Hello,

The city education department needs 300 kits a year of a six-servo desktop robot arm for technology classes. Pupils build the arm, program it and take it apart again at the end of the year. We buy by public tender for three years. Servos, screws and any broken piece must therefore be replaceable singly, and the standard ones must not tie us to one supplier.

The arm picks light counters and blocks off the table on one side and sets them down on the other. They are 10 to 20 mm wide and weigh up to 15 g. It should reach at least 250 mm from shoulder to fingertips, carry the 15 g anywhere in that reach, and turn through at least 150 degrees.

Every school already has the board it stands on, with four M3 holes evenly spaced on a 78 mm circle. With its cables tied back, the foot and turning shoulder must stay inside a 100 mm circle. The schools' controller has six hobby-servo outputs with three-pin headers at 2.54 mm pitch. A switched supply gives 5 V and 5 A.

The kits go out by post, so the arm may weigh 250 g at most, without board, controller or packing. It works in dry classrooms, and we want no oil or grease on the desks. Pupils have small screwdrivers, hex keys and spanners, and nothing may need glue.

We aim to pay no more than 45 dollars a kit, without controller and supply. The maker will be a small sheet-cutting workshop with two people. Its cutter cannot take metal, and there is no money for moulds.

Please tell us what you would propose, and where it falls short.

Regards,
Technical purchasing, city education department

## Design

## What 15 g at arm's length asks

Six outputs serve five motions: hip, shoulder, elbow, wrist and fingers. One output is spare for the joint that works hardest.

Six standard-size servos of about 40 g would weigh 240 g before any structure, so I take 9 g SG90 micro servos. They are cheap and sold by many suppliers. Each stalls at 0.18 N m, and I rate it at half, 0.09 N m.

Upper arm and forearm are 75 mm each. The hand adds 74 mm to the finger pivots and 34 mm to the tips, so the reach is 258 mm. I estimate 16 g for the upper arm, 43 g for the forearm and 35 g for the hand. Stretched level, with the load in the pads:

- Shoulder: 9.81 × (0.016×0.0375 + 0.043×0.1125 + 0.035×0.2 + 0.015×0.2535) = 0.159 N m.
- Elbow: 9.81 × (0.043×0.0375 + 0.035×0.125 + 0.015×0.1785) = 0.085 N m.
- Wrist: 9.81 × (0.035×0.05 + 0.015×0.1035) = 0.032 N m.

The shoulder gets the spare servo. The pair is rated at 0.18 N m and runs in opposite senses. Links of 90 mm would reach 288 mm, but would need 0.186 N m at the shoulder and 0.096 N m at the elbow, 4 % and 7 % over rating.

## Choices that set the layout

| Question | Chosen | Rejected, and why |
|---|---|---|
| Structure | 3 mm cast acrylic | Plywood of that thickness holds a tapped M3 thread poorly. Printing 27 pieces a kit, 8,100 a year, is too slow for two people |
| Elbow drive | servo at the joint | A servo at the shoulder with a rod saves about 0.009×9.81×0.075 = 0.007 N m, less the rod's weight, and adds pivots with play |
| Hip support | wide sliding ring | On the servo's shaft alone, about 0.16 N m over its 2 mm plain seat is 80 N. A bought ball turntable costs more |
| Finger drive | crank and coupler | A servo on a finger pivot grips harder, but sits 20 mm farther out and takes the finger's side loads in its own plain bearing |

## Widths that follow from the servo

A horn's hub passes through the driven plate, and its arm lies on the far face. In the arm and hand, the driven plate therefore lies 9 to 12 mm from the face that carries the servo. Hub and horn screw key the plate to the horn.

The shoulder servos sit outside two uprights, with their shafts inward. The upper-arm plates are 14 mm apart, which puts the forearm plates 19.75 mm apart. The wrist servo is 19.5 mm deep from the face it is clamped to, and fits between them with 0.25 mm to spare. The hand plates end up 32 mm apart.

Each servo window is 12.3 mm wide for a 12.2 mm case, and its long sides take the torque. A collar over the ears only keeps the servo in.

The elbow and wrist each have a plain pivot opposite the servo. The screw is seated on an acetal sleeve 3.5 mm long, and the 3 mm plate swings on it dry, with 0.25 mm on each side.

## A turntable without ball bearings

The hip servo hangs under a fixed deck. An acrylic ring slides on a 0.5 mm acetal disc on that deck, round four flanged nylon bushes that centre it and hold it down with 0.2 mm of play. A spacer ring and the platform are screwed on top.

With the arm stretched, I estimate 3.5 N on the rim and 1.8 N under the flanges. At a friction of 0.2 that takes (3.5×0.036 + 1.8×0.029)×0.2 = 0.036 N m, about two fifths of the servo's rating. Acrylic on acrylic, at about 0.8, would take 3.5×0.036×0.8 = 0.101 N m at the rim alone.

The hip's horn has no centre screw. It floats on its spline, so the servo gives torque only.

## Fingers

Both fingers grow from 12-tooth wheels of module 1.5, which mesh on pivots 18 mm apart. A 24 mm crank and an 18 mm coupler push one finger at a pin 11 mm from its pivot. The crank turns 32° while the fingers open 80°.

Near shut, the coupler's lever is 6.6 mm about the finger and 23.6 mm about the crank, so the fingers get 0.28 of the servo's torque. Each pad then presses with 0.09×0.28/2/0.034 = 0.37 N before friction; I count on 0.3 N.

The coupler works 9 mm away from the finger's mid-plane and tilts it. Each finger therefore runs between two PTFE washers, with 0.14 mm of end play.

## Pieces for one flat-bed cutter

| Pieces | Material | Process and what it asks |
|---|---|---|
| Base plate, slide ring, spacer ring, platform | acrylic | laser-cut; plain holes and slots |
| Servo deck, uprights | acrylic | laser-cut, then pilot holes drilled out and tapped M3 |
| Slip disc | acetal | laser-cut from thin sheet |
| Five servo collars, gripper collar | acrylic | laser-cut; a notch lets the lead through |
| Near upper-arm plate, both hand plates, idler finger, coupler, two spacers | acrylic | laser-cut; the coupler keeps 1.5 mm round its pivot holes |
| Far upper-arm plate, both forearm plates, palm, driven finger, crank | acrylic | laser-cut, then drilled out and tapped M3 |

One thickness of acrylic keeps stock and setting-up small. Most screws end in the plate itself, and I estimate 10 N at most on those threads. The platform's rim screws reach only 2 mm into the slide ring, so brass inserts take them there.

Bought parts are the servos with horns, M3, M2 and tapping screws, nuts, sleeves, washers, bushes and inserts.

## Leads and supply

Each servo has one three-wire lead with a 2.54 mm socket. The leads are tied back along the links with a loop at each joint; leads 4 to 6 need extensions, which are bought on top of the parts above. Six stalls at 0.7 A take 4.2 A. The supply's switch is the stop.

## Building it and opening it again

1. Build the arm on its uprights from the far side to the near side. The centre screws of the shoulder and elbow horns can be reached only while it is open.
2. Lay slip disc, slide ring and bushes on the deck. Clamp the hip servo below, then add spacer ring and platform.
3. Stand the arm on the platform and drive its screws from below, through 8 mm holes in the deck.
4. Turn the foot's five long screws into the deck.
5. Fit the far hand plate, the finished gripper and the near hand plate.

Screws are only seated, those of the collars 30° further, because acrylic cracks when they are drawn hard.

## Check against the request

| Target | Verdict |
|---|---|
| Reach 250 mm | Met: 258 mm |
| 15 g anywhere in that reach | Not shown: held level at full stretch, the shoulder needs 0.159 of its rated 0.18 N m and the elbow 0.085 of its 0.09 N m, by estimate. The elbow has little in hand, and about 10 g of extension leads along the forearm take 0.010×9.81×0.0375 = 0.004 N m of it; to be tested on one arm with the leads tied on. If it fails, links of 71 mm still reach 250 mm |
| Grip 10 to 20 mm | To be tested. The jaws open far enough, but at 20 mm the pads splay 10 to 14° each. With the hand pointing down, 15 g then needs a pad friction of about 0.4; if bare acrylic slips, the pads need rubber sleeves |
| Pick off the table | Met: with the upper arm 60° above level and the forearm 11° below it, the hand can point straight down, with the wrist at 79° of its 90°, and the tips touch down about 105 mm from the shoulder |
| Turn 150° | Met: 180° |
| 100 mm circle | Met without leads: 87 mm over the base ears; the shoulder servos sweep about 80 mm. The tied leads, not drawn yet, must fit in the 10 mm outside the servos |
| Board holes | Met: four 3.2 mm holes on 78 mm, with an M3 nut under each ear as packing |
| 5 V, 5 A, six outputs | Met: 4.2 A with all six stalled |
| 250 g | Likely, not shown: about 220 g, and about 15 g for three extension leads, by estimate; to be weighed, and if over, base plate and platform get cut-outs |
| No grease, no glue | Met: joints run dry, screws hold everything together, and the workshop presses in the four inserts |
| Single replacement, open supply | Met for screws and cut pieces. Open for servos: makes differ, and the window spares only 0.1 mm, so several must be measured before its size is fixed; sources for the pivot sleeves, guide bushes and thin washers are to be confirmed |
| 45 dollars | Not costed; quotes for the whole kit are needed. Micro servos, one main sheet thickness, no moulds and no ball bearings serve it |
| Pupils' tools | Missed: spacing the forearm takes a 0.25 mm feeler, which must go into the kit. Small screwdrivers, a 2 mm hex key and a 5.5 mm spanner do the rest |
| 300 kits a year, two people | Open: 8,100 pieces to cut and 29×300 = 8,700 holes to tap; to be timed on a first batch |

Other weak spots:

- The arm must be screwed down. Between two of the five screw heads it stands on, its weight gives only 2.2 N × 25.5 mm = 0.06 N m against tipping.
- A new shoulder, elbow or wrist servo means opening the arm.
- End play lets the two fingertips part by about 1.3 mm of their 3 mm thickness.
- How long tapped acrylic lasts under yearly rebuilding is to be tested; threads that strip must give way to brass inserts.

design.py (build123d, millimetres) builds the pieces and their assembly, and ends with product, the parts list, where each made piece names the folder of its shop programs. Its other words: bodies: what moves as one, the first standing still; joins: how the copies of a body hold; joints: a tree, each at 0 in the pose drawn; loops: pins that close a linkage; couples: gears, screws, belts and cables; cables: drawn only; order: each copy with the way it comes from, and how far; show: about six seconds of the product at work; stands: false if it is held, hung or bolted down; mounted: what a wall, door or bench holds; carries: the load of its use; yearly: how many are made in a year; spec: the ratings, loads, sizes and flows of such a product; drives: what moves each axis; tools: tool points with their payload. Part 1 of 2:

FILE: design.py
"""Six-servo desktop robot arm of laser-cut acrylic: hip, shoulder, elbow, wrist and geared fingers."""
from math import acos, atan2, cos, degrees, hypot, radians, sin, tan

from build123d import *


# Sheet, holes and fits
T = 3  # cast acrylic sheet, picked to measure 2.9 to 3.05
CLEAR_D = 3.2  # M3 passes
# Most screws end in the plate itself, with no nut behind it. That thread strips at 300 to 650 N and carries 10 N at most,
# so they are only seated; at the pivots and collars a nylon patch on the thread keeps them from turning back
TAPPED_D = 3  # M3, drilled out of a cut pilot hole and tapped
HORN_SCREW_HOLE_D = 2.3  # close on the screw: with the hub it keys the plate to its horn
HUB_HOLE_D = 7.1  # takes the hub of a servo horn
SLOT_PLAY = 0.2  # tab in its slot
LEAD_IN = 0.4  # chamfer on tabs and hubs

# Pivots: the screw is seated on an acetal sleeve, and the plate swings on the sleeve, dry
PLAY = 0.25  # on each side of the plate
SLEEVE_D = 4
SLEEVE_BORE = 3.1
SLEEVE_L = T + 2 * PLAY
PIVOT_D = SLEEVE_D + 0.2
# Each finger runs between two PTFE washers under a flanged head. They take the coupler's tilting moment,
# and leave 0.14 of end play, in which the two tips, 3 thick, can part by 1.3
THRUST_D = 7.5
THRUST_T = 0.18

# SG90 micro servo; heights count from the face of the ears that lies on the plate
SERVO_L = 22.8
SERVO_W = 12.2
SERVO_R = 0.8
SERVO_DOWN = 19.5
SERVO_UP = 4.3
SERVO_NOSE = 6.1  # from the output axis to the end where the lead leaves
SERVO_MID = SERVO_NOSE - SERVO_L / 2
EAR_SPAN = 32.3
EAR_T = 2.5
EAR_PITCH = 27.8
EAR_HOLE_D = 2
EAR_SLIT = 1.1
BOSS_D = 11.6
BOSS_TOP = 8.3
GEAR_COVER_D = 5.6
GEAR_COVER_X = -6.6
SEAM_LEVELS = (-14.5, 1)
SEAM = 0.2
CASE_SCREW_PITCH = (19.6, 8.8)
CASE_SCREW_D = 1
CASE_SCREW_L = 20
CASE_SCREW_HEAD = (2.2, 0.7)
LEAD_Z = -15.3
WIRE_D = 1.2
WIRE_COLOURS = ("#f07f38 plastic", "#c8242e plastic", "#6b3430 plastic")  # signal, supply, ground
SPLINE_D = 4.8  # 21-tooth micro servo spline
SPLINE_TEETH = 21
SPLINE_DEPTH = 0.25
SPLINE_TOP = 12
OUTPUT_SEAT = 2
OUTPUT_WHEEL = (9.4, 2)  # last wheel of the train, captive under the cover
OUTPUT_PLAY = 0.05
OUTPUT_THREAD = (2, 5)  # M2
STALL_TORQUE = 0.18  # N m at 4.8 V
RATED_TORQUE = STALL_TORQUE / 2
SERVO_SPEED = 500  # degrees a second, without load
SERVO_SWEEP = 180

# Horn: its hub passes through the driven plate and its arm lies on the far face
HUB_D = 7
HUB_BOTTOM = 8.8
HORN_T = 1.5
HORN_REACH = 18
HORN_TIP_R = 2.2
HORN_ROOT_W = 6
HORN_HOLE_D = 1
HORN_HOLES = (5.5, 7.5, 9.5, 11.5, 15.5)
HORN_SCREW_R = 13.5
HORN_PILOT_D = 1.6
HORN_RECESS = (4.6, 0.8)
DRIVEN_Z = SPLINE_TOP - T

# Three-way lead socket, 2.54 mm pitch
PLUG = (7.8, 2.6, 14)  # width, thickness, length
PLUG_PITCH = 2.54
PLUG_WIRE_HOLE = 1.6
PLUG_PIN_HOLE = 1
CATCH = (1.4, 3.8)  # tongue that holds each contact
CATCH_WINDOW = (2, 5.5)
CATCH_Z = 4.5
CATCH_DEPTH = 0.5
CONTACT_Z = (2.4, 12.5)  # crimped contact in each way
CONTACT_LUG = (1.4, 0.4, 1.4)  # width, height, length; it shows in the window behind the catch

# Servo window and clamping collar. The window's long sides take the servo's torque. The collar only keeps the servo in,
# as a spring across the ears: its screws go 30 degrees past seating, for 8 N each and 8 MPa in the collar
WINDOW = (23.2, 12.3)
LEAD_NOTCH = (1.5, 5)
COLLAR = (33, 26, 7)  # length, width, corner radius
COLLAR_SCREW_PITCH = 19.5

# Screws and nuts: ISO 7045 heads, ISO 4032 nuts
M3 = 3
PIVOT_L, CLAMP_L, GUIDE_SCREW_L, THROUGH_L, UPPER_SCREW_L, LONG_SCREW_L = 6, 8, 10, 12, 25, 30
M3_HEAD = (5.6, 2.4)  # diameter, height
M2_HEAD = (4, 1.6)
BUTTON_HEAD = (5.7, 1.65)  # ISO 7380, inside the turntable
BUTTON_KEY = (2, 1.1)  # across flats, depth
FLANGED_HEAD = (5.6, 2.35)  # DIN 967, under the fingers
HEAD_FLANGE = (THRUST_D, 0.7)
TAPPING_D = 2.2
TAPPING_L = 8
TAPPING_HEAD = (3.6, 1.7)
TAPPING_FLANGE = (5, 0.5)
CENTRE_SCREW_L = 5
NUT_AF = 5.5
NUT_H = 2.4

# Base
BASE_D = 71
BASE_Z = M3_HEAD[1]  # it stands on the heads of the standoff screws; each of the user's fixing screws takes an M3 nut under its ear as packing
FIXING_PCD = 78
FIXING_EAR_R = 4.5
FIXING_BLEND = 3
STANDOFFS = 5
STANDOFF_PCD = 63
STANDOFF_GAP = 24
DISC_D = 73
RING_SCREWS = 4
RING_SCREW_PCD = 64
RING_INSERT = (4, 2.5)  # diameter, length; the ring screws reach only 2 into the slide ring, too little for a thread in acrylic
SLIP_D = 72
SLIP_T = 0.5
SLIP_HOLE_D = 4  # clears the tip of a standoff
ACCESS_D = 8  # the uprights' screws and their key come up through the deck

# Hip bearing: the slide ring turns on the slip disc, round four flanged bushes that centre it and hold it down.
# The hip's horn has no centre screw and floats on its spline, so the servo gives torque only and no height needs fitting
GUIDE_PCD = 51
GUIDE_ANGLE = 36  # to either side of the deck's long axis, clear of the standoffs
GUIDE_D = 4.5
GUIDE_FLANGE = (9, 0.8)
GUIDE_H = T + 0.2  # under the flange
RING_BORE = GUIDE_PCD + GUIDE_D + 2 * PLAY
SPACER_BORE = 61  # clears the flanges
DECK_Z = BASE_Z + T + STANDOFF_GAP
PLATFORM_Z = DECK_Z + SLIP_T + DRIVEN_Z
PLATFORM_TOP = PLATFORM_Z + T

# Shoulder uprights
UPRIGHT_L = 49
UPRIGHT_H = 29
UPRIGHT_R = 11
SHOULDER_H = 15.7
TAB_L = 11
UPRIGHT_TAB_H = T - 0.3  # the tabs end inside the platform, which passes close over the guide screws
T_SLOT_X = 9.5
T_SLOT_DEPTH = 6
NUT_POCKET = (5.7, 2.6)
NUT_POCKET_Z = 2.5

# Links
LINK_L = 75  # upper arm and forearm alike; at 90, shoulder and elbow would go 4 and 7 % over their rating
LINK_END_W = 16
LINK_WAIST_W = 9
LINK_NECK = (17, 29)  # where the end narrows to the waist
CROSS_X = 32
ARM_GAP = 14  # between the upper-arm plates
CARRIER_END_W = 30.5
CARRIER_WAIST_W = 20
CARRIER_NECK = (14, 29)
CARRIER_OVERHANG = 11.5
CARRIER_R = 9
SERVO_Y = ARM_GAP / 2 + SPLINE_TOP  # outer face of the uprights and of the servo carrier
BRACE_Y = ARM_GAP / 2 - PLAY  # outer face of the forearm's near plate

# Hand
HAND_L = 47
HAND_W = 11
HAND_R = 3.5
HAND_NECK = (2, 15)
HAND_DROP = (LINK_END_W - HAND_W) / 2  # the palm lies this far under the wrist axis
HAND_SCREW_X = 26.5  # into a nut in the palm
HAND_TAB_X = 36.5
HAND_FAR_Y = SERVO_Y - T + DRIVEN_Z
HAND_GAP = HAND_FAR_Y + ARM_GAP / 2
PALM_REAR = 21
PALM_SHOULDER = 45  # where the palm narrows
PALM_FRONT = 77.5
PALM_W = 24
PALM_R = 3
GRIP_SERVO_X = 49
GRIP_AXIS_X = GRIP_SERVO_X - SERVO_MID
GRIP_SCREW_PITCH = (29, 17)
GRIP_COLLAR = (36, PALM_W, 3.5)  # length, width, corner radius

# Fingers and their drive
MODULE = 1.5
TEETH = 12
PRESSURE_ANGLE = 20
BACKLASH = 0.3
FINGER_X = 74
FINGER_Y = MODULE * TEETH / 2
FINGER_W = 8
FINGER_OFFSET = 1.5  # the shank lies this far outside its pivot
FINGER_L = 34
FINGER_KNEE = 22.5
FINGER_NOTCH = 21
FINGER_PAD = 9
FINGER_HEEL = 1  # the tips meet first, and the pads lie flat on a thing 8 wide
FINGER_TIP = 0.8
ROCKER = 11
ROCKER_ANGLE = 10  # outward from the shut finger
CRANK_L = 24
CRANK_W = 7
CRANK_HUB_R = 5.5
CRANK_BLEND = 2
SQUEEZE = 4  # degrees that the crank may go on after the tips meet; the linkage's play takes up 2 of them
COUPLER_L = 18
COUPLER_W = 5.5
COUPLER_EYE_D = 7.2  # leaves the laser a web of 1.5 round each pivot hole
COUPLER_BLEND = 4
SPACER_D = 10
FINGER_Z = T + PLAY
COUPLER_Z = FINGER_Z + 3 * T

HIP = 3  # turret from the middle of its sweep
SHOULDER = 58.5  # upper arm above level, leaning back
ELBOW = 100  # bend from straight; the hand then clears the foot when the shoulder turns alone
WRIST = 57
OPENING = 31  # each finger from shut
ELBOW_MOST = 160
OPENING_MOST = 80
PAYLOAD = 0.015  # kg


def polar(r, angle):
    return Vector(r * cos(radians(angle)), r * sin(radians(angle)))


def s_bend(a, b):
    """Two equal arcs that lead from the level edge at a to the level edge at b."""
    a, b = Vector(*a), Vector(*b)
    way = Vector(1 if b.X > a.X else -1, 0)
    return [TangentArc(a, (a + b) / 2, tangent=way), TangentArc(b, (a + b) / 2, tangent=-way)]


def holes(d, *places):
    """Round holes in the sketch that is being drawn."""
    with Locations(*places):
        Circle(d / 2, mode=Mode.SUBTRACT)


def circle_of(count, pcd, first=0):
    return [polar(pcd / 2, first + 360 / count * k) for k in range(count)]


def servo_seat(x, y, hole_d=TAPPED_D):
    """Window for an SG90 case, and the two holes for its collar's screws."""
    with Locations((x, y)):
        Rectangle(*WINDOW, mode=Mode.SUBTRACT)
    holes(hole_d, (x, y - COLLAR_SCREW_PITCH / 2), (x, y + COLLAR_SCREW_PITCH / 2))


def collar_window():
    Rectangle(*WINDOW, mode=Mode.SUBTRACT)
    with Locations((WINDOW[0] / 2, 0)):
        Rectangle(2 * LEAD_NOTCH[0], LEAD_NOTCH[1], mode=Mode.SUBTRACT)


def t_slot():
    """Way for a screw into the edge of a plate, and the pocket for its nut; the edge lies on y = 0."""
    Rectangle(CLEAR_D, 2 * T_SLOT_DEPTH, mode=Mode.SUBTRACT)
    with Locations((0, NUT_POCKET_Z + NUT_POCKET[1] / 2)):
        Rectangle(*NUT_POCKET, mode=Mode.SUBTRACT)


def horn_seat(x, *ways):
    """Holes for a horn's hub at x, and for a screw in each of its arms."""
    holes(HUB_HOLE_D, (x, 0))
    holes(HORN_SCREW_HOLE_D, *[(x + way * HORN_SCREW_R, 0) for way in ways])


def grip_screw_places(x=0):
    return [(x + i * GRIP_SCREW_PITCH[0] / 2, j * GRIP_SCREW_PITCH[1] / 2) for i in (-1, 1) for j in (-1, 1)]


CROSS_PLACES = [(CROSS_X, 0), (LINK_L - CROSS_X, 0)]
T_SCREW_PLACES = [(i * T_SLOT_X, j * (SERVO_Y - T / 2)) for j in (-1, 1) for i in (-1, 1)]
DECK_STANDOFFS = circle_of(STANDOFFS, STANDOFF_PCD, -90)
RING_SCREW_PLACES = circle_of(RING_SCREWS, RING_SCREW_PCD)
GUIDE_PLACES = [polar(GUIDE_PCD / 2, end + side * GUIDE_ANGLE) for end in (0, 180) for side in (-1, 1)]
PALM_SLOTS = [Pos(HAND_SCREW_X, -HAND_GAP / 2), Pos(HAND_SCREW_X, HAND_GAP / 2) * Rot(0, 0, 180)]
ROCKER_PIN = polar(ROCKER, -ROCKER_ANGLE)
BASE_TURN = 360 / STANDOFFS - 90  # brings the base plate's standoff holes under the deck's


def make_base_plate():
    with BuildPart() as plate:
        with BuildSketch() as outline:
            Circle(BASE_D / 2)
            with PolarLocations(0, 4):
                SlotCenterPoint((FIXING_PCD / 4, 0), (FIXING_PCD / 2, 0), 2 * FIXING_EAR_R)
            fillet([v for v in outline.vertices() if abs(hypot(v.X, v.Y) - BASE_D / 2) < 0.01 and v.X * v.Y], FIXING_BLEND)
            holes(CLEAR_D, *circle_of(4, FIXING_PCD), *circle_of(STANDOFFS, STANDOFF_PCD))
        extrude(amount=T)
    return plate.part


def make_servo_deck():
    with BuildPart() as deck:
        with BuildSketch():
            Circle(DISC_D / 2)
            servo_seat(-SERVO_MID, 0)
            holes(TAPPED_D, *DECK_STANDOFFS)
            holes(CLEAR_D, *GUIDE_PLACES)
            holes(ACCESS_D, *T_SCREW_PLACES)
        extrude(amount=T)
    return deck.part


def make_slip_disc():
    """Acetal on the deck: acrylic that slid on acrylic would take more than the hip's rated torque"""
    with BuildPart() as disc:
        with BuildSketch():
            Circle(SLIP_D / 2)
            servo_seat(-SERVO_MID, 0, CLEAR_D)
            holes(SLIP_HOLE_D, *DECK_STANDOFFS)
            holes(CLEAR_D, *GUIDE_PLACES)
            holes(ACCESS_D, *T_SCREW_PLACES)
        extrude(amount=SLIP_T)
    return disc.part


def make_slide_ring():
    """The hip's bearing ring: it slides on the slip disc, and its bore runs under the flanges of the guide bushes."""
    with BuildPart() as ring:
        with BuildSketch():
            Circle(DISC_D / 2)
            Circle(RING_BORE / 2, mode=Mode.SUBTRACT)
            holes(RING_INSERT[0], *RING_SCREW_PLACES)
        extrude(amount=T)
    return ring.part


def make_spacer_ring():
    """It makes room for the screw heads under the platform; the ring screws pass through notches in its bore"""
    with BuildPart() as ring:
        with BuildSketch():
            Circle(DISC_D / 2)
            Circle(SPACER_BORE / 2, mode=Mode.SUBTRACT)
            with PolarLocations(0, RING_SCREWS // 2, angular_range=180):
                SlotCenterToCenter(RING_SCREW_PCD, CLEAR_D, mode=Mode.SUBTRACT)
        extrude(amount=T)
    return ring.part


def make_platform():
    with BuildPart() as platform:
        with BuildSketch():
            Circle(DISC_D / 2)
            horn_seat(0, 1, -1)
            holes(CLEAR_D, *RING_SCREW_PLACES, *T_SCREW_PLACES)
            with GridLocations(UPRIGHT_L - TAB_L, 2 * SERVO_Y - T, 2, 2):
                Rectangle(TAB_L + SLOT_PLAY, T + SLOT_PLAY, mode=Mode.SUBTRACT)
        extrude(amount=T)
    return platform.part


def make_upright():
    with BuildPart() as upright:
        with BuildSketch() as outline:
            Rectangle(UPRIGHT_L, UPRIGHT_H, align=(Align.CENTER, Align.MIN))
            fillet(outline.vertices().group_by(Axis.Y)[-1], UPRIGHT_R)
            with GridLocations(UPRIGHT_L - TAB_L, 0, 2, 1):
                Rectangle(TAB_L, 2 * UPRIGHT_TAB_H)
            chamfer(outline.vertices().group_by(Axis.Y)[0], LEAD_IN)
            with GridLocations(2 * T_SLOT_X, 0, 2, 1):
                t_slot()
            servo_seat(0, SHOULDER_H)
        extrude(amount=T)
    return upright.part


def make_servo_collar():
    with BuildPart() as collar:
        with BuildSketch():
            RectangleRounded(*COLLAR)
            collar_window()
            holes(CLEAR_D, (0, -COLLAR_SCREW_PITCH / 2), (0, COLLAR_SCREW_PITCH / 2))
        extrude(amount=T)
    return collar.part


def waisted_edge(end_w, waist_w, neck, first):
    """One long edge of a link, from x = first to the same place at its other end."""
    end, waist = end_w / 2, waist_w / 2
    return [Line((first, end), (neck[0], end)), *s_bend((neck[0], end), (neck[1], waist)),
            Line((neck[1], waist), (LINK_L - neck[1], waist)),
            *s_bend((LINK_L - neck[1], waist), (LINK_L - neck[0], end)), Line((LINK_L - neck[0], end), (LINK_L - first, end))]


def link_outline():
    """The outline that both upper-arm plates and the forearm's near plate share."""
    r = LINK_END_W / 2
    with BuildSketch() as outline:
        with BuildLine():
            mirror(waisted_edge(LINK_END_W, LINK_WAIST_W, LINK_NECK, 0), Plane.XZ)
            ThreePointArc((0, r), (-r, 0), (0, -r))
            ThreePointArc((LINK_L, r), (LINK_L + r, 0), (LINK_L, -r))
        make_face()
    return outline.sketch


def make_upper_arm_near():
    with BuildPart() as plate:
        with BuildSketch():
            add(link_outline())
            horn_seat(0, 1)
            holes(CLEAR_D, *CROSS_PLACES)
            holes(PIVOT_D, (LINK_L, 0))
        extrude(amount=T)
    return plate.part


def make_upper_arm_far():
    with BuildPart() as plate:
        with BuildSketch():
            add(link_outline())
            horn_seat(0, 1)
            horn_seat(LINK_L, -1)
            holes(TAPPED_D, *CROSS_PLACES)
        extrude(amount=T)
    return plate.part


def make_forearm_brace():
    with BuildPart() as plate:
        with BuildSketch():
            add(link_outline())
            holes(CLEAR_D, *CROSS_PLACES)
            holes(TAPPED_D, (0, 0), (LINK_L, 0))
        extrude(amount=T)
    return plate.part


def make_forearm_carrier():
    """The forearm's far plate: it carries the elbow servo outside and the wrist servo inside."""
    with BuildPart() as plate:
        with BuildSketch() as outline:
            with BuildLine():
                mirror(waisted_edge(CARRIER_END_W, CARRIER_WAIST_W, CARRIER_NECK, -CARRIER_OVERHANG), Plane.XZ)
                for x in (-CARRIER_OVERHANG, LINK_L + CARRIER_OVERHANG):
                    Line((x, -CARRIER_END_W / 2), (x, CARRIER_END_W / 2))
            make_face()
            ends = outline.vertices().group_by(Axis.X)
            fillet(ends[0] + ends[-1], CARRIER_R)
            servo_seat(-SERVO_MID, 0)
            servo_seat(LINK_L + SERVO_MID, 0)
            holes(TAPPED_D, *CROSS_PLACES)
        extrude(amount=T)
    return plate.part


def hand_outline():
    """A side plate of the hand, with the slot for the palm's tab and the hole for its screw; +y is its underside."""
    r, top = LINK_END_W / 2, HAND_DROP - HAND_W / 2
    with BuildSketch() as outline:
        with BuildLine():
            ThreePointArc((0, r), (-r, 0), (0, -r))
            Line((0, -r), (HAND_NECK[0], -r))
            s_bend((HAND_NECK[0], -r), (HAND_NECK[1], top))
            Polyline((HAND_NECK[1], top), (HAND_L, top), (HAND_L, r), (0, r))
        make_face()
        fillet(outline.vertices().group_by(Axis.X)[-1], HAND_R)
        with Locations((HAND_TAB_X, HAND_DROP)):
            Rectangle(TAB_L + SLOT_PLAY, T + SLOT_PLAY, mode=Mode.SUBTRACT)
        holes(CLEAR_D, (HAND_SCREW_X, HAND_DROP))
    return outline.sketch


def make_hand_plate_near():
    with BuildPart() as plate:
        with BuildSketch():
            add(hand_outline())
            holes(PIVOT_D, (0, 0))
        extrude(amount=T)
    return plate.part


def make_hand_plate_far():
    with BuildPart() as plate:
        with BuildSketch():
            add(hand_outline())
            horn_seat(0, 1)
        extrude(amount=T)
    return plate.part


def make_palm():
    """Each side plate is drawn against its edge by a screw and a captive nut, behind the tab."""
    with BuildPart() as palm:
        with BuildSketch() as outline:
            with Locations((PALM_REAR, 0)):
                Rectangle(PALM_FRONT - PALM_REAR, PALM_W, align=(Align.MIN, Align.CENTER))
                Rectangle(PALM_SHOULDER - PALM_REAR, HAND_GAP, align=(Align.MIN, Align.CENTER))
            fillet(outline.vertices().group_by(Axis.X)[-1], PALM_R)
            with Locations((HAND_TAB_X, 0)):
                Rectangle(TAB_L, HAND_GAP + 2 * T)
            tabs = outline.vertices().group_by(Axis.Y)
            chamfer(tabs[0] + tabs[-1], LEAD_IN)
            with Locations(*PALM_SLOTS):
                t_slot()
            with Locations((GRIP_SERVO_X, 0)):
                Rectangle(*WINDOW, mode=Mode.SUBTRACT)
            holes(TAPPED_D, *grip_screw_places(GRIP_SERVO_X), (FINGER_X, -FINGER_Y), (FINGER_X, FINGER_Y))
        extrude(amount=T)
    return palm.part


def make_gripper_collar():
    with BuildPart() as collar:
        with BuildSketch():
            RectangleRounded(*GRIP_COLLAR)
            collar_window()
            holes(CLEAR_D, *grip_screw_places())
        extrude(amount=T)
    return collar.part


def finger_outline(inward):
    """A finger, shut, on its involute wheel; inward is the side of its pad. The two wheels lie half a pitch apart."""
    pitch_r = MODULE * TEETH / 2
    base_r, tip_r, root_r = pitch_r * cos(radians(PRESSURE_ANGLE)), pitch_r + MODULE, pitch_r - 1.25 * MODULE
    roll = lambda r: degrees(tan(acos(base_r / r)) - acos(base_r / r))
    half = lambda r: 90 / TEETH - degrees(BACKLASH / 4 / pitch_r) + roll(pitch_r) - roll(r)
    flank = [polar(r, half(r)) for r in (base_r, (base_r + tip_r) / 2, tip_r)]
    with BuildSketch(mode=Mode.PRIVATE) as tooth:
        with BuildLine():
            mirror([Line((0, 0), flank[0]), ThreePointArc(*flank)], Plane.XZ)
            ThreePointArc(flank[2], (tip_r, 0), polar(tip_r, -half(tip_r)))
        make_face()
    outer, inner, pad = -FINGER_W / 2 - FINGER_OFFSET, FINGER_W / 2 - FINGER_OFFSET, FINGER_Y
    corners = [(0, outer), (FINGER_KNEE, outer), (FINGER_L, pad - FINGER_TIP), (FINGER_L, pad),
               (FINGER_L - FINGER_PAD, pad - FINGER_HEEL), (FINGER_NOTCH, inner), (0, inner)]
    with BuildSketch() as outline:
        Circle(root_r)
        for k in range(1, TEETH - 1):
            add(tooth.sketch, rotation=360 / TEETH * (k + 0.25))
        Polygon(*[(x, inward * y) for x, y in corners][::inward], align=None)
        holes(PIVOT_D, (0, 0))
    return outline.sketch


def make_driven_finger():
    with BuildPart() as finger:
        with BuildSketch():
            add(finger_outline(1))
            holes(TAPPED_D, ROCKER_PIN)
        extrude(amount=T)
    return finger.part


def make_idler_finger():
    with BuildPart() as finger:
        with BuildSketch():
            add(finger_outline(-1))
        extrude(amount=T)
    return finger.part


def tapered_bar(length, r0, r1):
    """Two round ends and the tangents between them."""
    lean = degrees(acos((r0 - r1) / length))
    tip = Vector(length, 0)
    with BuildSketch() as bar:
        with BuildLine():
            ThreePointArc(polar(r0, lean), (-r0, 0), polar(r0, -lean))
            ThreePointArc(tip + polar(r1, lean), (length + r1, 0), tip + polar(r1, -lean))
            for a in (lean, -lean):
                Line(polar(r0, a), tip + polar(r1, a))
        make_face()
    return bar.sketch


def make_crank():
    with BuildPart() as crank:
        with BuildSketch() as outline:
            Circle(CRANK_HUB_R)
            SlotCenterPoint((CRANK_L / 2, 0), (CRANK_L, 0), CRANK_W)
            fillet([v for v in outline.vertices() if 0 < v.X < CRANK_HUB_R], CRANK_BLEND)
            horn_seat(0, 1)
            holes(TAPPED_D, (CRANK_L, 0))
        extrude(amount=T)
    return crank.part


def make_coupler():
    with BuildPart() as coupler:
        with BuildSketch() as outline:
            Rectangle(COUPLER_L, COUPLER_W, align=(Align.MIN, Align.CENTER))
            with Locations((0, 0), (COUPLER_L, 0)):
                Circle(COUPLER_EYE_D / 2)
            fillet([v for v in outline.vertices() if abs(v.Y) > 1], COUPLER_BLEND)
            holes(PIVOT_D, (0, 0), (COUPLER_L, 0))
        extrude(amount=T)
    return coupler.part


def make_spacer():
    with BuildPart() as spacer:
        with BuildSketch():
            Circle(SPACER_D / 2)
            holes(CLEAR_D, (0, 0))
        extrude(amount=T)
    return spacer.part


# Bought parts
CASE_SCREW_PLACES = [(SERVO_MID + i * CASE_SCREW_PITCH[0] / 2, j * CASE_SCREW_PITCH[1] / 2, CASE_SCREW_HEAD[1] - SERVO_DOWN) for i in (-1, 1) for j in (-1, 1)]
UP = (Align.CENTER, Align.CENTER, Align.MIN)
DOWN = (Align.CENTER, Align.CENTER, Align.MAX)


def make_servo_case():
    with BuildPart() as case:
        with BuildSketch(Plane.XY.offset(-SERVO_DOWN)):
            with Locations((SERVO_MID, 0)):
                RectangleRounded(SERVO_L, SERVO_W, SERVO_R)
        extrude(amount=SERVO_DOWN + SERVO_UP)
        for z in SEAM_LEVELS:
            with BuildSketch(Plane.XY.offset(z)):
                with Locations((SERVO_MID, 0)):
                    Rectangle(SERVO_L + 1, SERVO_W + 1)
                    RectangleRounded(SERVO_L - 2 * SEAM, SERVO_W - 2 * SEAM, SERVO_R - SEAM, mode=Mode.SUBTRACT)
            extrude(amount=SEAM, mode=Mode.SUBTRACT)
        with BuildSketch():
            with Locations((SERVO_MID, 0)):
                RectangleRounded(EAR_SPAN, SERVO_W, SERVO_R)
                with PolarLocations(EAR_PITCH / 2, 2):
                    Circle(EAR_HOLE_D / 2, mode=Mode.SUBTRACT)
                    Rectangle(EAR_SPAN - EAR_PITCH, EAR_SLIT, align=(Align.MIN, Align.CENTER), mode=Mode.SUBTRACT)
        extrude(amount=-EAR_T)
        with BuildSketch(Plane.XY.offset(SERVO_UP)):
            Circle(BOSS_D / 2)
            with Locations((GEAR_COVER_X, 0)):
                Circle(GEAR_COVER_D / 2)
        extrude(amount=BOSS_TOP - SERVO_UP)
        with Locations((0, 0, BOSS_TOP)):
            Cylinder(SPLINE_D / 2 + OUTPUT_PLAY, OUTPUT_SEAT, align=DOWN, mode=Mode.SUBTRACT)
        with Locations((0, 0, BOSS_TOP - OUTPUT_SEAT + OUTPUT_PLAY)):
            Cylinder(OUTPUT_WHEEL[0] / 2 + OUTPUT_PLAY, OUTPUT_WHEEL[1] + OUTPUT_PLAY, align=DOWN, mode=Mode.SUBTRACT)
        with Locations((SERVO_NOSE, 0, LEAD_Z)):
            Box(2 * WIRE_D, 3.5 * WIRE_D, 1.4 * WIRE_D, mode=Mode.SUBTRACT)
        with Locations(*CASE_SCREW_PLACES):
            Cylinder(CASE_SCREW_HEAD[0] / 2 + 0.1, CASE_SCREW_HEAD[1], align=DOWN, mode=Mode.SUBTRACT)
            Cylinder(CASE_SCREW_D / 2, CASE_SCREW_L, align=UP, mode=Mode.SUBTRACT)
    return case.part


def make_servo_case_screw():
    d, h = CASE_SCREW_HEAD
    with BuildPart() as screw:
        Cylinder(CASE_SCREW_D / 2, CASE_SCREW_L, align=UP)
        Cylinder(d / 2, h, align=DOWN)
        with Locations(Pos(0, 0, -h), Pos(0, 0, -h) * Rot(0, 0, 90)):
            Box(0.65 * d, 0.15 * d, h, mode=Mode.SUBTRACT)
    return screw.part


def spline_outline():
    with BuildSketch() as outline:
        Polygon(*[polar(SPLINE_D / 2 - k % 2 * SPLINE_DEPTH, 180 / SPLINE_TEETH * k) for k in range(2 * SPLINE_TEETH)], align=None)
    return outline.sketch


def make_servo_output():
    with BuildPart() as output:
        with Locations((0, 0, BOSS_TOP - OUTPUT_SEAT)):
            Cylinder(SPLINE_D / 2, HUB_BOTTOM - BOSS_TOP + OUTPUT_SEAT, align=UP)
            Cylinder(OUTPUT_WHEEL[0] / 2, OUTPUT_WHEEL[1], align=DOWN)
        with BuildSketch(Plane.XY.offset(HUB_BOTTOM)):
            add(spline_outline())
        extrude(amount=SPLINE_TOP - HUB_BOTTOM)
        with Locations((0, 0, SPLINE_TOP)):
            Cylinder(OUTPUT_THREAD[0] / 2, OUTPUT_THREAD[1], align=DOWN, mode=Mode.SUBTRACT)
    return output.part


def make_horn(arms=1):
    top = SPLINE_TOP + HORN_T
    with BuildPart() as horn:
        with BuildSketch(Plane.XY.offset(SPLINE_TOP)):
            with PolarLocations(0, arms):
                add(tapered_bar(HORN_REACH - HORN_TIP_R, HORN_ROOT_W / 2, HORN_TIP_R))
                holes(HORN_HOLE_D, *[(r, 0) for r in HORN_HOLES])
                holes(HORN_PILOT_D, (HORN_SCREW_R, 0))
        extrude(amount=HORN_T)
        with Locations((0, 0, top)):
            Cylinder(HUB_D / 2, top - HUB_BOTTOM, align=DOWN)
            Cylinder(HORN_RECESS[0] / 2, HORN_RECESS[1], align=DOWN, mode=Mode.SUBTRACT)
            Cylinder(OUTPUT_THREAD[0] / 2 + 0.1, HORN_T, align=DOWN, mode=Mode.SUBTRACT)
        chamfer(horn.edges().group_by(Axis.Z)[0], LEAD_IN)
        with BuildSketch(Plane.XY.offset(HUB_BOTTOM)):
            add(spline_outline())
        extrude(amount=SPLINE_TOP - HUB_BOTTOM, mode=Mode.SUBTRACT)
    return horn.part


def make_double_horn():
    return make_horn(arms=2)


def make_lead_socket():
    """The wires enter at z = 0, the header's pins at the top; on one face a catch holds each contact."""
    w, t, length = PLUG
    with BuildPart() as socket:
        Box(w, t, length, align=UP)
        with GridLocations(PLUG_PITCH, 0, len(WIRE_COLOURS), 1):
            Box(PLUG_WIRE_HOLE, PLUG_WIRE_HOLE, CONTACT_Z[1], align=UP, mode=Mode.SUBTRACT)
            with Locations((0, 0, length)):
                Box(PLUG_PIN_HOLE, PLUG_PIN_HOLE, length / 2, align=DOWN, mode=Mode.SUBTRACT)
        with BuildSketch(Plane.XZ.offset(t / 2)):
            with Locations((0, CATCH_Z)), GridLocations(PLUG_PITCH, 0, len(WIRE_COLOURS), 1):
                Rectangle(*CATCH_WINDOW, align=(Align.CENTER, Align.MIN))
                Rectangle(*CATCH, align=(Align.CENTER, Align.MIN), mode=Mode.SUBTRACT)
        extrude(amount=-CATCH_DEPTH, mode=Mode.SUBTRACT)
    return socket.part


def make_socket_contact():
    """A crimped box contact for a pin 0.64 square, with the lug that the catch holds"""
    first, last = CONTACT_Z
    with BuildPart() as contact:
        with Locations((0, 0, first)):
            Box(PLUG_WIRE_HOLE, PLUG_WIRE_HOLE, last - first, align=UP)
        with Locations((0, -PLUG_WIRE_HOLE / 2, CATCH_Z + CATCH[1])):
            Box(*CONTACT_LUG, align=(Align.CENTER, Align.MAX, Align.MIN))
        with Locations((0, 0, last)):
            Box(PLUG_PIN_HOLE, PLUG_PIN_HOLE, PLUG[2] / 2, align=DOWN, mode=Mode.SUBTRACT)
    return contact.part


def make_screw(length, d=M3, head=M3_HEAD, point=None):
    """Pan head with a cross recess; point: length and end radius of its tip."""
    r, h = head[0] / 2, head[1]
    taper, end = point or (0.12 * d, 0.38 * d)
    with BuildPart() as screw:
        with BuildSketch(Plane.XZ):
            with BuildLine():
                Polyline((0.57 * r, h), (0, h), (0, -length), (end, -length), (d / 2, taper - length), (d / 2, 0), (r, 0), (r, h - 0.43 * r))
                TangentArc((r, h - 0.43 * r), (0.57 * r, h), tangent=(0, 1))
            make_face()
        revolve(axis=Axis.Z)
        for plane in (Plane.XZ, Plane.YZ):
            with BuildSketch(plane):
                Polygon((-0.55 * r, h), (-0.15 * r, 0.3 * h), (0.15 * r, 0.3 * h), (0.55 * r, h), align=None)
            extrude(amount=0.12 * r, both=True, mode=Mode.SUBTRACT)
    return screw.part


def make_horn_screw():
    with BuildPart() as screw:
        add(make_screw(TAPPING_L, TAPPING_D, TAPPING_HEAD, (0.8 * TAPPING_D, 0.1 * TAPPING_D)))
        Cylinder(TAPPING_FLANGE[0] / 2, TAPPING_FLANGE[1], align=UP)
    return screw.part


def make_finger_screw():
    with BuildPart() as screw:
        add(make_screw(PIVOT_L, head=FLANGED_HEAD))
        Cylinder(HEAD_FLANGE[0] / 2, HEAD_FLANGE[1], align=UP)
    return screw.part


def make_button_screw(length):
    r, h = BUTTON_HEAD[0] / 2, BUTTON_HEAD[1]
    with BuildPart() as screw:
        with BuildSketch(Plane.XZ):
            with BuildLine():
                Polyline((0.4 * r, h), (0, h), (0, -length), (0.38 * M3, -length), (M3 / 2, 0.12 * M3 - length), (M3 / 2, 0), (r, 0), (r, 0.15 * h))
                RadiusArc((r, 0.15 * h), (0.4 * r, h), -r)
            make_face()
        revolve(axis=Axis.Z)
        with BuildSketch(Plane.XY.offset(h)):
            RegularPolygon(BUTTON_KEY[0] / 2, 6, major_radius=False)
        extrude(amount=-BUTTON_KEY[1], mode=Mode.SUBTRACT)
    return screw.part


def make_nut():
    r, corner = NUT_AF / 2, NUT_AF / 2 / cos(radians(30))
    bevel = (corner - r) * tan(radians(30))
    with BuildPart() as nut:
        with BuildSketch(Plane.XZ):
            Polygon((M3 / 2, 0), (r, 0), (corner + 0.1, bevel + 0.06), (corner + 0.1, NUT_H - bevel - 0.06), (r, NUT_H), (M3 / 2, NUT_H), align=None)
        revolve(axis=Axis.Z)
        with BuildSketch():
            RegularPolygon(corner, 6)
        extrude(amount=NUT_H, mode=Mode.INTERSECT)
    return nut.part


def make_tube(d, bore, length):
    with BuildPart() as tube:
        Cylinder(d / 2, length, align=UP)
        Hole(bore / 2)
    return tube.part


def make_pivot_sleeve():
    return make_tube(SLEEVE_D, SLEEVE_BORE, SLEEVE_L)


def make_thrust_washer():
    return make_tube(THRUST_D, PIVOT_D, THRUST_T)


def make_ring_insert():
    d, length = RING_INSERT
    with BuildPart() as insert:
        Cylinder(d / 2, length, align=DOWN)
        Hole(M3 / 2)
    return insert.part


def make_guide_bush():
    with BuildPart() as bush:
        Cylinder(GUIDE_D / 2, GUIDE_H, align=UP)
        with Locations((0, 0, GUIDE_H)):
            Cylinder(GUIDE_FLANGE[0] / 2, GUIDE_FLANGE[1], align=UP)
        Hole(SLEEVE_BORE / 2)
    return bush.part


# The gripper's four-bar, in the palm's frame: x forward, y to the far side, z down
def coupler_pins(opening):
    """Crank angle, crank pin and finger pin for fingers that stand open by so many degrees."""
    axis = Vector(GRIP_AXIS_X, 0)
    pin = Vector(FINGER_X, -FINGER_Y) + polar(ROCKER, -ROCKER_ANGLE - opening)
    span = pin - axis
    angle = degrees(atan2(span.Y, span.X) - acos((CRANK_L**2 + span.length**2 - COUPLER_L**2) / (2 * CRANK_L * span.length)))
    return angle, axis + polar(CRANK_L, angle), pin


CRANK_ANGLE, CRANK_PIN, FINGER_PIN = coupler_pins(OPENING)

# Frames of the links: x along the link, z toward the near side
FLIP = Rot(180, 0, 0)
base = Rot(0, 0, BASE_TURN - HIP)
deck = Pos(0, 0, DECK_Z) * Rot(0, 0, -HIP)
side = Pos(0, 0, PLATFORM_TOP) * Rot(90, 0, 0)
shoulder = side * Pos(-SERVO_MID, SHOULDER_H)
upper = shoulder * Rot(0, 0, SHOULDER)
fore = upper * Pos(LINK_L, 0) * Rot(0, 0, ELBOW)
hand = fore * Pos(LINK_L, 0) * Rot(0, 0, WRIST)
palm = hand * Pos(0, HAND_DROP - T / 2, HAND_GAP / 2 - HAND_FAR_Y) * Rot(-90, 0, 0)
driven_finger = palm * Pos(FINGER_X, -FINGER_Y, FINGER_Z) * Rot(0, 0, -OPENING)
idler_finger = palm * Pos(FINGER_X, FINGER_Y, FINGER_Z) * Rot(0, 0, OPENING)
coupler = palm * Pos(CRANK_PIN.X, CRANK_PIN.Y, COUPLER_Z) * Rot(0, 0, degrees(atan2((FINGER_PIN - CRANK_PIN).Y, (FINGER_PIN - CRANK_PIN).X)))

# Servos 1 to 6: hip, near shoulder, far shoulder, elbow, wrist, fingers
SEATS = [
    deck * Rot(0, 0, 180),
    shoulder * Pos(0, 0, SERVO_Y) * FLIP,
    shoulder * Pos(0, 0, -SERVO_Y),
    fore * Pos(0, 0, -SERVO_Y) * Rot(0, 0, 180),
    fore * Pos(LINK_L, 0, T - SERVO_Y) * FLIP,
    palm * Pos(GRIP_AXIS_X, 0),
]
OUTPUTS = [
    Pos(0, 0, DECK_Z),
    upper * Pos(0, 0, SERVO_Y) * FLIP,
    upper * Pos(0, 0, -SERVO_Y),
    upper * Pos(LINK_L, 0, -SERVO_Y) * Rot(0, 0, 180),
    hand * Pos(0, 0, T - SERVO_Y) * FLIP,
    palm * Pos(GRIP_AXIS_X, 0) * Rot(0, 0, CRANK_ANGLE),
]
HORNS = [OUTPUTS[0] * Pos(0, 0, SLIP_T), *OUTPUTS[1:]]
COLLARS = [seat * Pos(SERVO_MID, 0, -EAR_T - T) for seat in SEATS]
COLLAR_SCREWS = [Pos(0, j * COLLAR_SCREW_PITCH / 2) for j in (-1, 1)]
GUIDES = [deck * Pos(place.X, place.Y, T + SLIP_T) for place in GUIDE_PLACES]
PALM_SCREWS = [palm * slot * Pos(0, 0, T / 2) * Rot(90, 0, 0) for slot in PALM_SLOTS]  # z points out of the palm's edge

# Pivots 1 to 6, each on the face that its sleeve stands on: elbow, wrist, both fingers, both ends of the coupler
PIVOTS = [
    *[link * Pos(0, 0, BRACE_Y) for link in (fore, hand)],
    *[link * Pos(0, 0, -PLAY) for link in (driven_finger, idler_finger, coupler)],
    coupler * Pos(COUPLER_L, 0),
]


def hank(centre, facing, first, last, start, turns, depth):
    """Points round the coiled part of a lead. first and last: the shift across, half width and half height of its end loops."""
    plane = Plane(centre, x_dir=Vector(0, 0, 1).cross(Vector(facing)), z_dir=facing)
    steps = round(abs(turns) * 8)
    points = []
    for k in range(steps + 1):
        f = k / steps
        shift, a, b = (p + f * (q - p) for p, q in zip(first, last))
        way = polar(1, start + 360 * turns * f)
        points.append(plane.from_local_coords((shift + a * way.X, b * way.Y, depth * (f - 0.5))))
    return points


def socket_at(origin, along, across):
    along = Vector(along).normalized()
    return Plane(origin, x_dir=Vector(across) - along * along.dot(Vector(across)), z_dir=along)


def shoulder_lead(j):
    """The lead of a shoulder servo hangs beside the turntable; j is -1 on the near side."""
    way = [(18.5, -36, 53), (20.5, -39.5, 46.5), (19, -43.5, 39), *hank((10, -49, 30.5), (-0.55, 0.35, 0.75), (0, 8.5, 8.5), (0, 7.5, 7.5), 190, 3.125, -6), (3, -52.5, 24.5)]
    return [Vector(x, -j * y, z) for x, y, z in map(tuple, way)], socket_at((1, j * 55, 19), (0, 0, -1), (j * 0.7, 0.7, 0))


# Each lead is coiled beside its servo and ends in a three-way socket: its way, and where the socket lies
LEADS = [
    ([(-13, -1, 15), (-17, -6, 21.5), *hank((-28.5, -18.5, 17.5), (-0.5, -0.8, 0.3), (-2.5, 9.5, 9), (1.5, 7, 8), 100, 3, 4.5), (-32.5, -15.5, 13), (-32.5, -23, 11.5)],
     socket_at((-31, -25.5, 15), (0.4, -0.2, 0.9), (-0.8, 0.5, 0.5))),
    shoulder_lead(-1),
    shoulder_lead(1),
    ([(59.8, 35.5, 114.1), (67.3, 39, 105.6), *hank((72.8, 37.5, 89.6), (-0.7, -0.7, 0.1), (0, 7, 9.5), (0, 7, 8.5), 50, -3.5, 6), (65.3, 35.5, 92.1), (66.8, 29.5, 94.1)],
     socket_at((71.8, 26.5, 94.6), (0.9, -0.35, 0.2), (0, -0.7, -0.7))),
    ([(-36.2, 1, 155.1), *hank((-32.7, -6, 165.1), (-0.6, -0.8, 0), (1, 9.5, 8), (-0.5, 7.5, 6.5), 170, -3.5, 6), (-30.7, -13, 158.1), (-36.2, -15.5, 156.1)],
     socket_at((-41.2, -17.5, 162.1), (-0.15, -0.3, 0.95), (0, 1, 0))),
    ([(-88.2, 8, 123.6), *hank((-98.7, 8, 120.1), (0.5, -0.85, 0), (-1.5, 7, 10), (3.5, 7.5, 11.5), 35, 3.125, -6), (-105.7, 8, 115.1), (-103.2, 18, 112.1)],
     socket_at((-97.7, 23, 119.1), (0.75, 0.15, 0.6), (-0.5, -0.7, 0.55))),
]


def wires(body, seat, way, socket):
    """The three wires of a flat lead, which twists evenly from the servo's outlet to the socket and fans out there."""
    outlet = Plane(seat * Pos(SERVO_NOSE - WIRE_D / 2, 0, LEAD_Z))
    path = Edge.make_spline([outlet.origin, outlet.origin + outlet.x_dir * 2, *map(Vector, way), socket.origin - socket.z_dir * 1.5, socket.origin + socket.z_dir * CONTACT_Z[0]], tangents=[outlet.x_dir, socket.z_dir], scale=False)
    steps = round(path.length / 3)
    across, stations = outlet.y_dir, []
    for k in range(steps + 1):
        along = path % (k / steps)
        across = (across - along * across.dot(along)).normalized()
        stations.append((path @ (k / steps), along, across))
    twist = degrees(atan2(across.cross(socket.x_dir).dot(socket.z_dir), across.dot(socket.x_dir)))
    cables = []
    for place, finish in zip((-1, 0, 1), WIRE_COLOURS):
        points = []
        for k, (point, along, across) in enumerate(stations):
            fan = sin(radians(22.5 * max(k - steps + 4, 0))) ** 2
            points.append(point + across.rotate(Axis((0, 0, 0), along), twist * k / steps) * place * (WIRE_D + fan * (PLUG_PITCH - WIRE_D)))
        ways = [outlet.x_dir, *[(b - a).normalized() for a, b in zip(points, points[2:])], socket.z_dir]
        cables.append({"d": WIRE_D, "finish": finish, "through": [[body, [round(c, 2) for c in p], [round(c, 3) for c in w]] for p, w in zip(points, ways)]})
    return cables

if __name__ == "__main__":
    upright, collar, spacer = make_upright(), make_servo_collar(), make_spacer()
    case, case_screw, output, horn = make_servo_case(), make_servo_case_screw(), make_servo_output(), make_horn()
    socket, contact, nut = make_lead_socket(), make_socket_contact(), make_nut()
    sleeve, washer, bush, insert = make_pivot_sleeve(), make_thrust_washer(), make_guide_bush(), make_ring_insert()
    m3x6, m3x8, m3x12 = make_screw(PIVOT_L), make_screw(CLAMP_L), make_screw(THROUGH_L)
    m3x25, m3x30 = make_screw(UPPER_SCREW_L), make_screw(LONG_SCREW_L)
    upright_screw, guide_screw = make_button_screw(CLAMP_L), make_button_screw(GUIDE_SCREW_L)
    centre_screw = make_screw(CENTRE_SCREW_L, OUTPUT_THREAD[0], M2_HEAD)
    horn_screw, finger_screw = make_horn_screw(), make_finger_screw()
    assembly = Compound(children=[
        base * Pos(0, 0, BASE_Z) * make_base_plate(),  # Base plate-1
        deck * make_servo_deck(),  # Servo deck-1
        deck * Pos(0, 0, T) * make_slip_disc(),  # Slip disc-1
        Pos(0, 0, PLATFORM_Z - 2 * T) * make_slide_ring(),  # Slide ring-1
        Pos(0, 0, PLATFORM_Z - T) * make_spacer_ring(),  # Spacer ring-1
        Pos(0, 0, PLATFORM_Z) * make_platform(),  # Platform-1
        *[side * Pos(0, 0, z) * upright for z in (SERVO_Y - T, -SERVO_Y)],  # Upright
        *[place * collar for place in COLLARS[:5]],  # Servo collar
        upper * Pos(0, 0, ARM_GAP / 2) * make_upper_arm_near(),  # Upper arm near-1
        upper * Pos(0, 0, -ARM_GAP / 2 - T) * make_upper_arm_far(),  # Upper arm far-1
        fore * Pos(0, 0, BRACE_Y - T) * make_forearm_brace(),  # Forearm brace-1
        fore * Pos(0, 0, -SERVO_Y) * make_forearm_carrier(),  # Forearm carrier-1
        hand * Pos(0, 0, ARM_GAP / 2) * make_hand_plate_near(),  # Hand plate near-1
        hand * Pos(0, 0, -HAND_FAR_Y - T) * make_hand_plate_far(),  # Hand plate far-1
        palm * make_palm(),  # Palm-1
        COLLARS[5] * make_gripper_collar(),  # Gripper collar-1
        driven_finger * make_driven_finger(),  # Driven finger-1
        idler_finger * make_idler_finger(),  # Idler finger-1
        OUTPUTS[5] * Pos(0, 0, DRIVEN_Z) * make_crank(),  # Crank-1
        coupler * make_coupler(),  # Coupler-1
        *[driven_finger * Pos(ROCKER_PIN.X, ROCKER_PIN.Y, k * T) * spacer for k in (1, 2)],  # Spacer
        *[seat * case for seat in SEATS],  # Servo case
        *[seat * Pos(place) * case_screw for seat in SEATS for place in CASE_SCREW_PLACES],  # Servo case screw
        *[place * output for place in OUTPUTS],  # Servo output
        *[place.location * socket for _, place in LEADS],  # Lead socket
        *[place.location * Pos(k * PLUG_PITCH, 0) * contact for _, place in LEADS for k in (-1, 0, 1)],  # Socket contact
        HORNS[0] * make_double_horn(),  # Double horn-1
        *[place * horn for place in HORNS[1:]],  # Horn
        *[place * Pos(0, 0, SPLINE_TOP + HORN_T - HORN_RECESS[1]) * centre_screw for place in HORNS[1:]],  # Centre screw
        *[place * Pos(HORN_SCREW_R, 0, DRIVEN_Z) * FLIP * horn_screw for place in HORNS],  # Horn screw
        HORNS[0] * Pos(-HORN_SCREW_R, 0, DRIVEN_Z) * FLIP * horn_screw,  # Horn screw-7
        *[COLLARS[0] * hole * FLIP * m3x12 for hole in COLLAR_SCREWS],  # Screw M3x12
        *[place * hole * FLIP * m3x8 for place in COLLARS[1:5] for hole in COLLAR_SCREWS],  # Screw M3x8
        *[COLLARS[5] * Pos(place) * FLIP * m3x8 for place in grip_screw_places()],  # Screw M3x8
        *[place * Pos(0, 0, T) * m3x8 for place in PALM_SCREWS],  # Screw M3x8
        *[Pos(place.X, place.Y, PLATFORM_TOP) * m3x8 for place in RING_SCREW_PLACES],  # Ring screw
        *[Pos(place.X, place.Y, PLATFORM_Z - T) * insert for place in RING_SCREW_PLACES],  # Ring insert
        *[Pos(*place, PLATFORM_Z) * FLIP * upright_screw for place in T_SCREW_PLACES],  # Upright screw
        *[place * bush for place in GUIDES],  # Guide bush
        *[place * Pos(0, 0, GUIDE_H + GUIDE_FLANGE[1]) * guide_screw for place in GUIDES],  # Guide screw
        *[place * sleeve for place in PIVOTS],  # Pivot sleeve
        *[place * Pos(0, 0, z) * washer for z in (0, SLEEVE_L - THRUST_T) for place in PIVOTS[2:4]],  # Thrust washer
        *[place * Pos(0, 0, SLEEVE_L) * finger_screw for place in PIVOTS[2:4]],  # Finger screw
        *[place * Pos(0, 0, SLEEVE_L) * m3x6 for place in (*PIVOTS[:2], PIVOTS[4])],  # Pivot screw
        PIVOTS[5] * Pos(0, 0, SLEEVE_L) * m3x12,  # Screw M3x12-3
        *[base * Pos(place.X, place.Y, BASE_Z) * FLIP * m3x30 for place in circle_of(STANDOFFS, STANDOFF_PCD)],  # Screw M3x30
        *[upper * Pos(*place, ARM_GAP / 2 + T) * m3x25 for place in CROSS_PLACES],  # Screw M3x25
        *[fore * Pos(*place, BRACE_Y) * m3x30 for place in CROSS_PLACES],  # Screw M3x30
        *[base * Pos(place.X, place.Y, z) * nut for z in (BASE_Z + T, DECK_Z - NUT_H) for place in circle_of(STANDOFFS, STANDOFF_PCD)],  # Nut
        *[Pos(*place, PLATFORM_TOP + NUT_POCKET_Z) * Rot(0, 0, 90) * nut for place in T_SCREW_PLACES],  # Nut
        *[upper * Pos(*place, z) * nut for z in (ARM_GAP / 2 - NUT_H, -ARM_GAP / 2) for place in CROSS_PLACES],  # Nut
        *[fore * Pos(*place, z) * nut for z in (BRACE_Y - T - NUT_H, T - SERVO_Y) for place in CROSS_PLACES],  # Nut
        *[place * Pos(0, 0, -NUT_POCKET_Z - NUT_H) * Rot(0, 0, 90) * nut for place in PALM_SCREWS],  # Nut
        *[place * Pos(0, 0, -SLIP_T - T - NUT_H) * nut for place in GUIDES],  # Nut
    ])


def copies(piece, *numbers):
    return [f"{piece}-{n}" for n in numbers]


def servo_fixed(n):
    return [f"Servo case-{n}", *copies("Servo case screw", *range(4 * n - 3, 4 * n + 1))]


def horn_of(n):
    return f"Horn-{n - 1}" if n > 1 else "Double horn-1"


def horn_screws(n):
    return [f"Horn screw-{n}"] if n > 1 else copies("Horn screw", 1, 7)


def servo_moving(n):
    return [f"Servo output-{n}", horn_of(n), *horn_screws(n), *([f"Centre screw-{n - 1}"] if n > 1 else [])]


def collar_of(n):
    if n == 1:
        return ["Servo collar-1", *copies("Screw M3x12", 1, 2)]
    if n == 6:
        return ["Gripper collar-1", *copies("Screw M3x8", 9, 10, 11, 12)]
    return [f"Servo collar-{n}", *copies("Screw M3x8", 2 * n - 3, 2 * n - 2)]


def socket_of(n):
    return [f"Lead socket-{n}", *copies("Socket contact", *range(3 * n - 2, 3 * n + 1))]


def servo_mount(n):
    return [*servo_fixed(n), *collar_of(n), *socket_of(n)]


def at(frame, *point):
    return [round(c, 3) for c in (frame * Pos(*point or (0, 0, 0))).position]


def toward(frame, *way):
    return [round(c, 5) for c in (frame * Pos(*way)).position - frame.position]


def put(names, way=None, travel=30):
    names = [names] if isinstance(names, str) else names
    return {"put": names, "from": way, "travel": travel} if way else {"put": names}


def clamp_servo(n):
    """The servo goes into its window, the collar over its case, and the screws pinch its ears."""
    back = toward(SEATS[n - 1], 0, 0, -1)
    return [put([*servo_fixed(n), f"Servo output-{n}", *socket_of(n)], back), put(collar_of(n)[0], back), put(collar_of(n)[1:], back, 12)]


def screw_horn(n):
    """The horn's hub goes through the plate, and a tapping screw draws each of its arms down."""
    return [put(horn_of(n), toward(SEATS[n - 1], 0, 0, 1), 8), put(horn_screws(n), toward(SEATS[n - 1], 0, 0, -1), 10)]


def onto_spline(group, n):
    out = toward(SEATS[n - 1], 0, 0, 1)
    return [put(f"@{group}", out, 10), put(f"Centre screw-{n - 1}", out, 6)]


def long_screws(screws, first_nuts, second_nuts, head_side):
    """The screws are pushed through the first plate, and two nuts are run onto each."""
    tip_side = [-c for c in head_side]
    return [put(screws, head_side, 35), put(first_nuts, tip_side, 30), put(second_nuts, tip_side, 12)]


def drive(joint, n, servos=1):
    return {"joint": joint, "by": [f"Servo case-{n}", f"Servo output-{n}"], "rated": servos * RATED_TORQUE, "peak": servos * STALL_TORQUE, "speed": SERVO_SPEED}


BLACK, DARK, SMOKED = "#0e0e10 plastic", "#1b1816 plastic", "#352c24 plastic"
SERVO = "hobby servo SG90, 9 g, plastic gears, 4.8 V, 0.18 N m, 0.7 A"
PATCH = "with nylon locking patch, DIN 267-28"
PLATES = {
    BLACK: ["Base plate"],
    DARK: ["Servo deck", "Slide ring", "Spacer ring", "Platform"],
    SMOKED: ["Upright", "Servo collar", "Upper arm near", "Upper arm far", "Forearm brace", "Forearm carrier", "Hand plate near", "Hand plate far",
             "Palm", "Gripper collar", "Driven finger", "Idler finger", "Crank", "Coupler", "Spacer"],
}
SERVO_BODIES = ["base", "turret", "turret", "forearm", "forearm", "hand"]
ABOVE, BELOW, NEAR, FAR = [0, 0, 1], [0, 0, -1], [0, -1, 0], [0, 1, 0]
UNDER_PALM = toward(palm, 0, 0, 1)
GRIP_SHUT, GRIP_WIDE = (round(coupler_pins(opening)[0] - CRANK_ANGLE, 2) for opening in (0, OPENING_MOST))

product = {
    "name": "Six-servo acrylic desktop robot arm",
    "yearly": 300,
    "pieces": {
        **{name: {"folder": name.lower().replace(" ", "_"), "material": "acrylic", "finish": finish} for finish, names in PLATES.items() for name in names},
        "Slip disc": {"folder": "slip_disc", "material": "acetal (POM)", "finish": BLACK},
        "Servo case": {"bought": SERVO, "material": "ABS", "finish": "black plastic", "grams": 7.8},
        "Servo case screw": {"bought": SERVO, "material": "steel", "finish": "nickel", "grams": 0.13},
        "Servo output": {"bought": SERVO, "material": "PA6", "finish": "white plastic", "grams": 0.3,
                         "threads": [{"male": False, "d": OUTPUT_THREAD[0], "pitch": 0.4, "from": [0, 0, SPLINE_TOP], "to": [0, 0, SPLINE_TOP - OUTPUT_THREAD[1]]}]},
        "Lead socket": {"bought": SERVO, "material": "PA6", "finish": "black plastic", "grams": 0.4},
        "Socket contact": {"bought": SERVO, "material": "phosphor bronze", "finish": "nickel", "grams": 0.03},
        "Horn": {"bought": "single-arm horn for a micro servo, 21-tooth spline", "material": "PA6", "finish": "white plastic", "grams": 0.25},
        "Double horn": {"bought": "double-arm horn for a micro servo, 21-tooth spline", "material": "PA6", "finish": "white plastic", "grams": 0.35},
        "Centre screw": {"bought": f"ISO7045 M2x{CENTRE_SCREW_L}"},
        "Horn screw": {"bought": f"washer-head tapping screw {TAPPING_D} x {TAPPING_L}, cross recess", "material": "steel", "finish": "nickel",
                       "threads": [{"male": True, "d": TAPPING_D, "pitch": -0.6, "from": [0, 0, 0], "to": [0, 0, -TAPPING_L]}]},
        **{f"Screw M3x{length}": {"bought": f"ISO7045 M3x{length} {PATCH}"} for length in (CLAMP_L, THROUGH_L)},
        **{f"Screw M3x{length}": {"bought": f"ISO7045 M3x{length}"} for length in (UPPER_SCREW_L, LONG_SCREW_L)},
        "Ring screw": {"bought": f"ISO7045 M3x{CLAMP_L}"},
        "Ring insert": {"bought": f"INSERT M3x{RING_INSERT[1]}"},
        "Upright screw": {"bought": f"ISO7380 M3x{CLAMP_L}"},
        "Guide screw": {"bought": f"ISO7380 M3x{GUIDE_SCREW_L}"},
        "Guide bush": {"bought": f"flanged bush {SLEEVE_BORE} x {GUIDE_D} x {GUIDE_H + GUIDE_FLANGE[1]:g}, flange {GUIDE_FLANGE[0]}, nylon", "material": "PA6", "finish": "black plastic"},
        "Pivot screw": {"bought": f"ISO7045 M3x{PIVOT_L} {PATCH}"},
        "Finger screw": {"bought": f"flanged pan head screw DIN 967 M3x{PIVOT_L}, cross recess, {PATCH}", "material": "steel", "finish": "zinc steel",
                         "threads": [{"male": True, "d": M3, "pitch": 0.5, "from": [0, 0, 0], "to": [0, 0, -PIVOT_L]}]},
        "Pivot sleeve": {"bought": f"plain spacer sleeve {SLEEVE_BORE} x {SLEEVE_D} x {SLEEVE_L}, acetal", "material": "acetal (POM)", "finish": "black plastic"},
        "Thrust washer": {"bought": f"shim washer {PIVOT_D} x {THRUST_D} x {THRUST_T}, carbon-filled PTFE", "material": "PTFE", "finish": "black plastic"},
        "Nut": {"bought": "ISO4032 M3", "finish": "#bdb184 steel"},
    },
    "bodies": {
        "base": ["Base plate-1", "Servo deck-1", "Slip disc-1", *servo_mount(1), *copies("Screw M3x30", 1, 2, 3, 4, 5),
                 *copies("Guide bush", 1, 2, 3, 4), *copies("Guide screw", 1, 2, 3, 4), *copies("Nut", *range(1, 11), *range(25, 29))],
        "turret": ["Platform-1", "Spacer ring-1", "Slide ring-1", *copies("Upright", 1, 2), *servo_moving(1), *servo_mount(2), *servo_mount(3),
                   *copies("Ring screw", 1, 2, 3, 4), *copies("Ring insert", 1, 2, 3, 4), *copies("Upright screw", 1, 2, 3, 4), *copies("Nut", 11, 12, 13, 14)],
        "upper arm": ["Upper arm near-1", "Upper arm far-1", *servo_moving(2), *servo_moving(3), *servo_moving(4),
                      *copies("Screw M3x25", 1, 2), *copies("Nut", 15, 16, 17, 18)],
        "forearm": ["Forearm brace-1", "Forearm carrier-1", *servo_mount(4), *servo_mount(5), *copies("Pivot sleeve", 1, 2), *copies("Pivot screw", 1, 2),
                    *copies("Screw M3x30", 6, 7), *copies("Nut", 19, 20, 21, 22)],
        "hand": ["Hand plate near-1", "Hand plate far-1", "Palm-1", *servo_moving(5), *servo_mount(6), *copies("Screw M3x8", 13, 14), *copies("Nut", 23, 24),
                 *copies("Pivot sleeve", 3, 4), *copies("Thrust washer", 1, 2, 3, 4), *copies("Finger screw", 1, 2)],
        "crank": ["Crank-1", *servo_moving(6), "Pivot sleeve-5", "Pivot screw-3"],
        "coupler": ["Coupler-1"],
        "driven finger": ["Driven finger-1", *copies("Spacer", 1, 2), "Pivot sleeve-6", "Screw M3x12-3"],
        "idler finger": ["Idler finger-1"],
    },
    "joins": [[insert, "Slide ring-1", "press"] for insert in copies("Ring insert", 1, 2, 3, 4)],
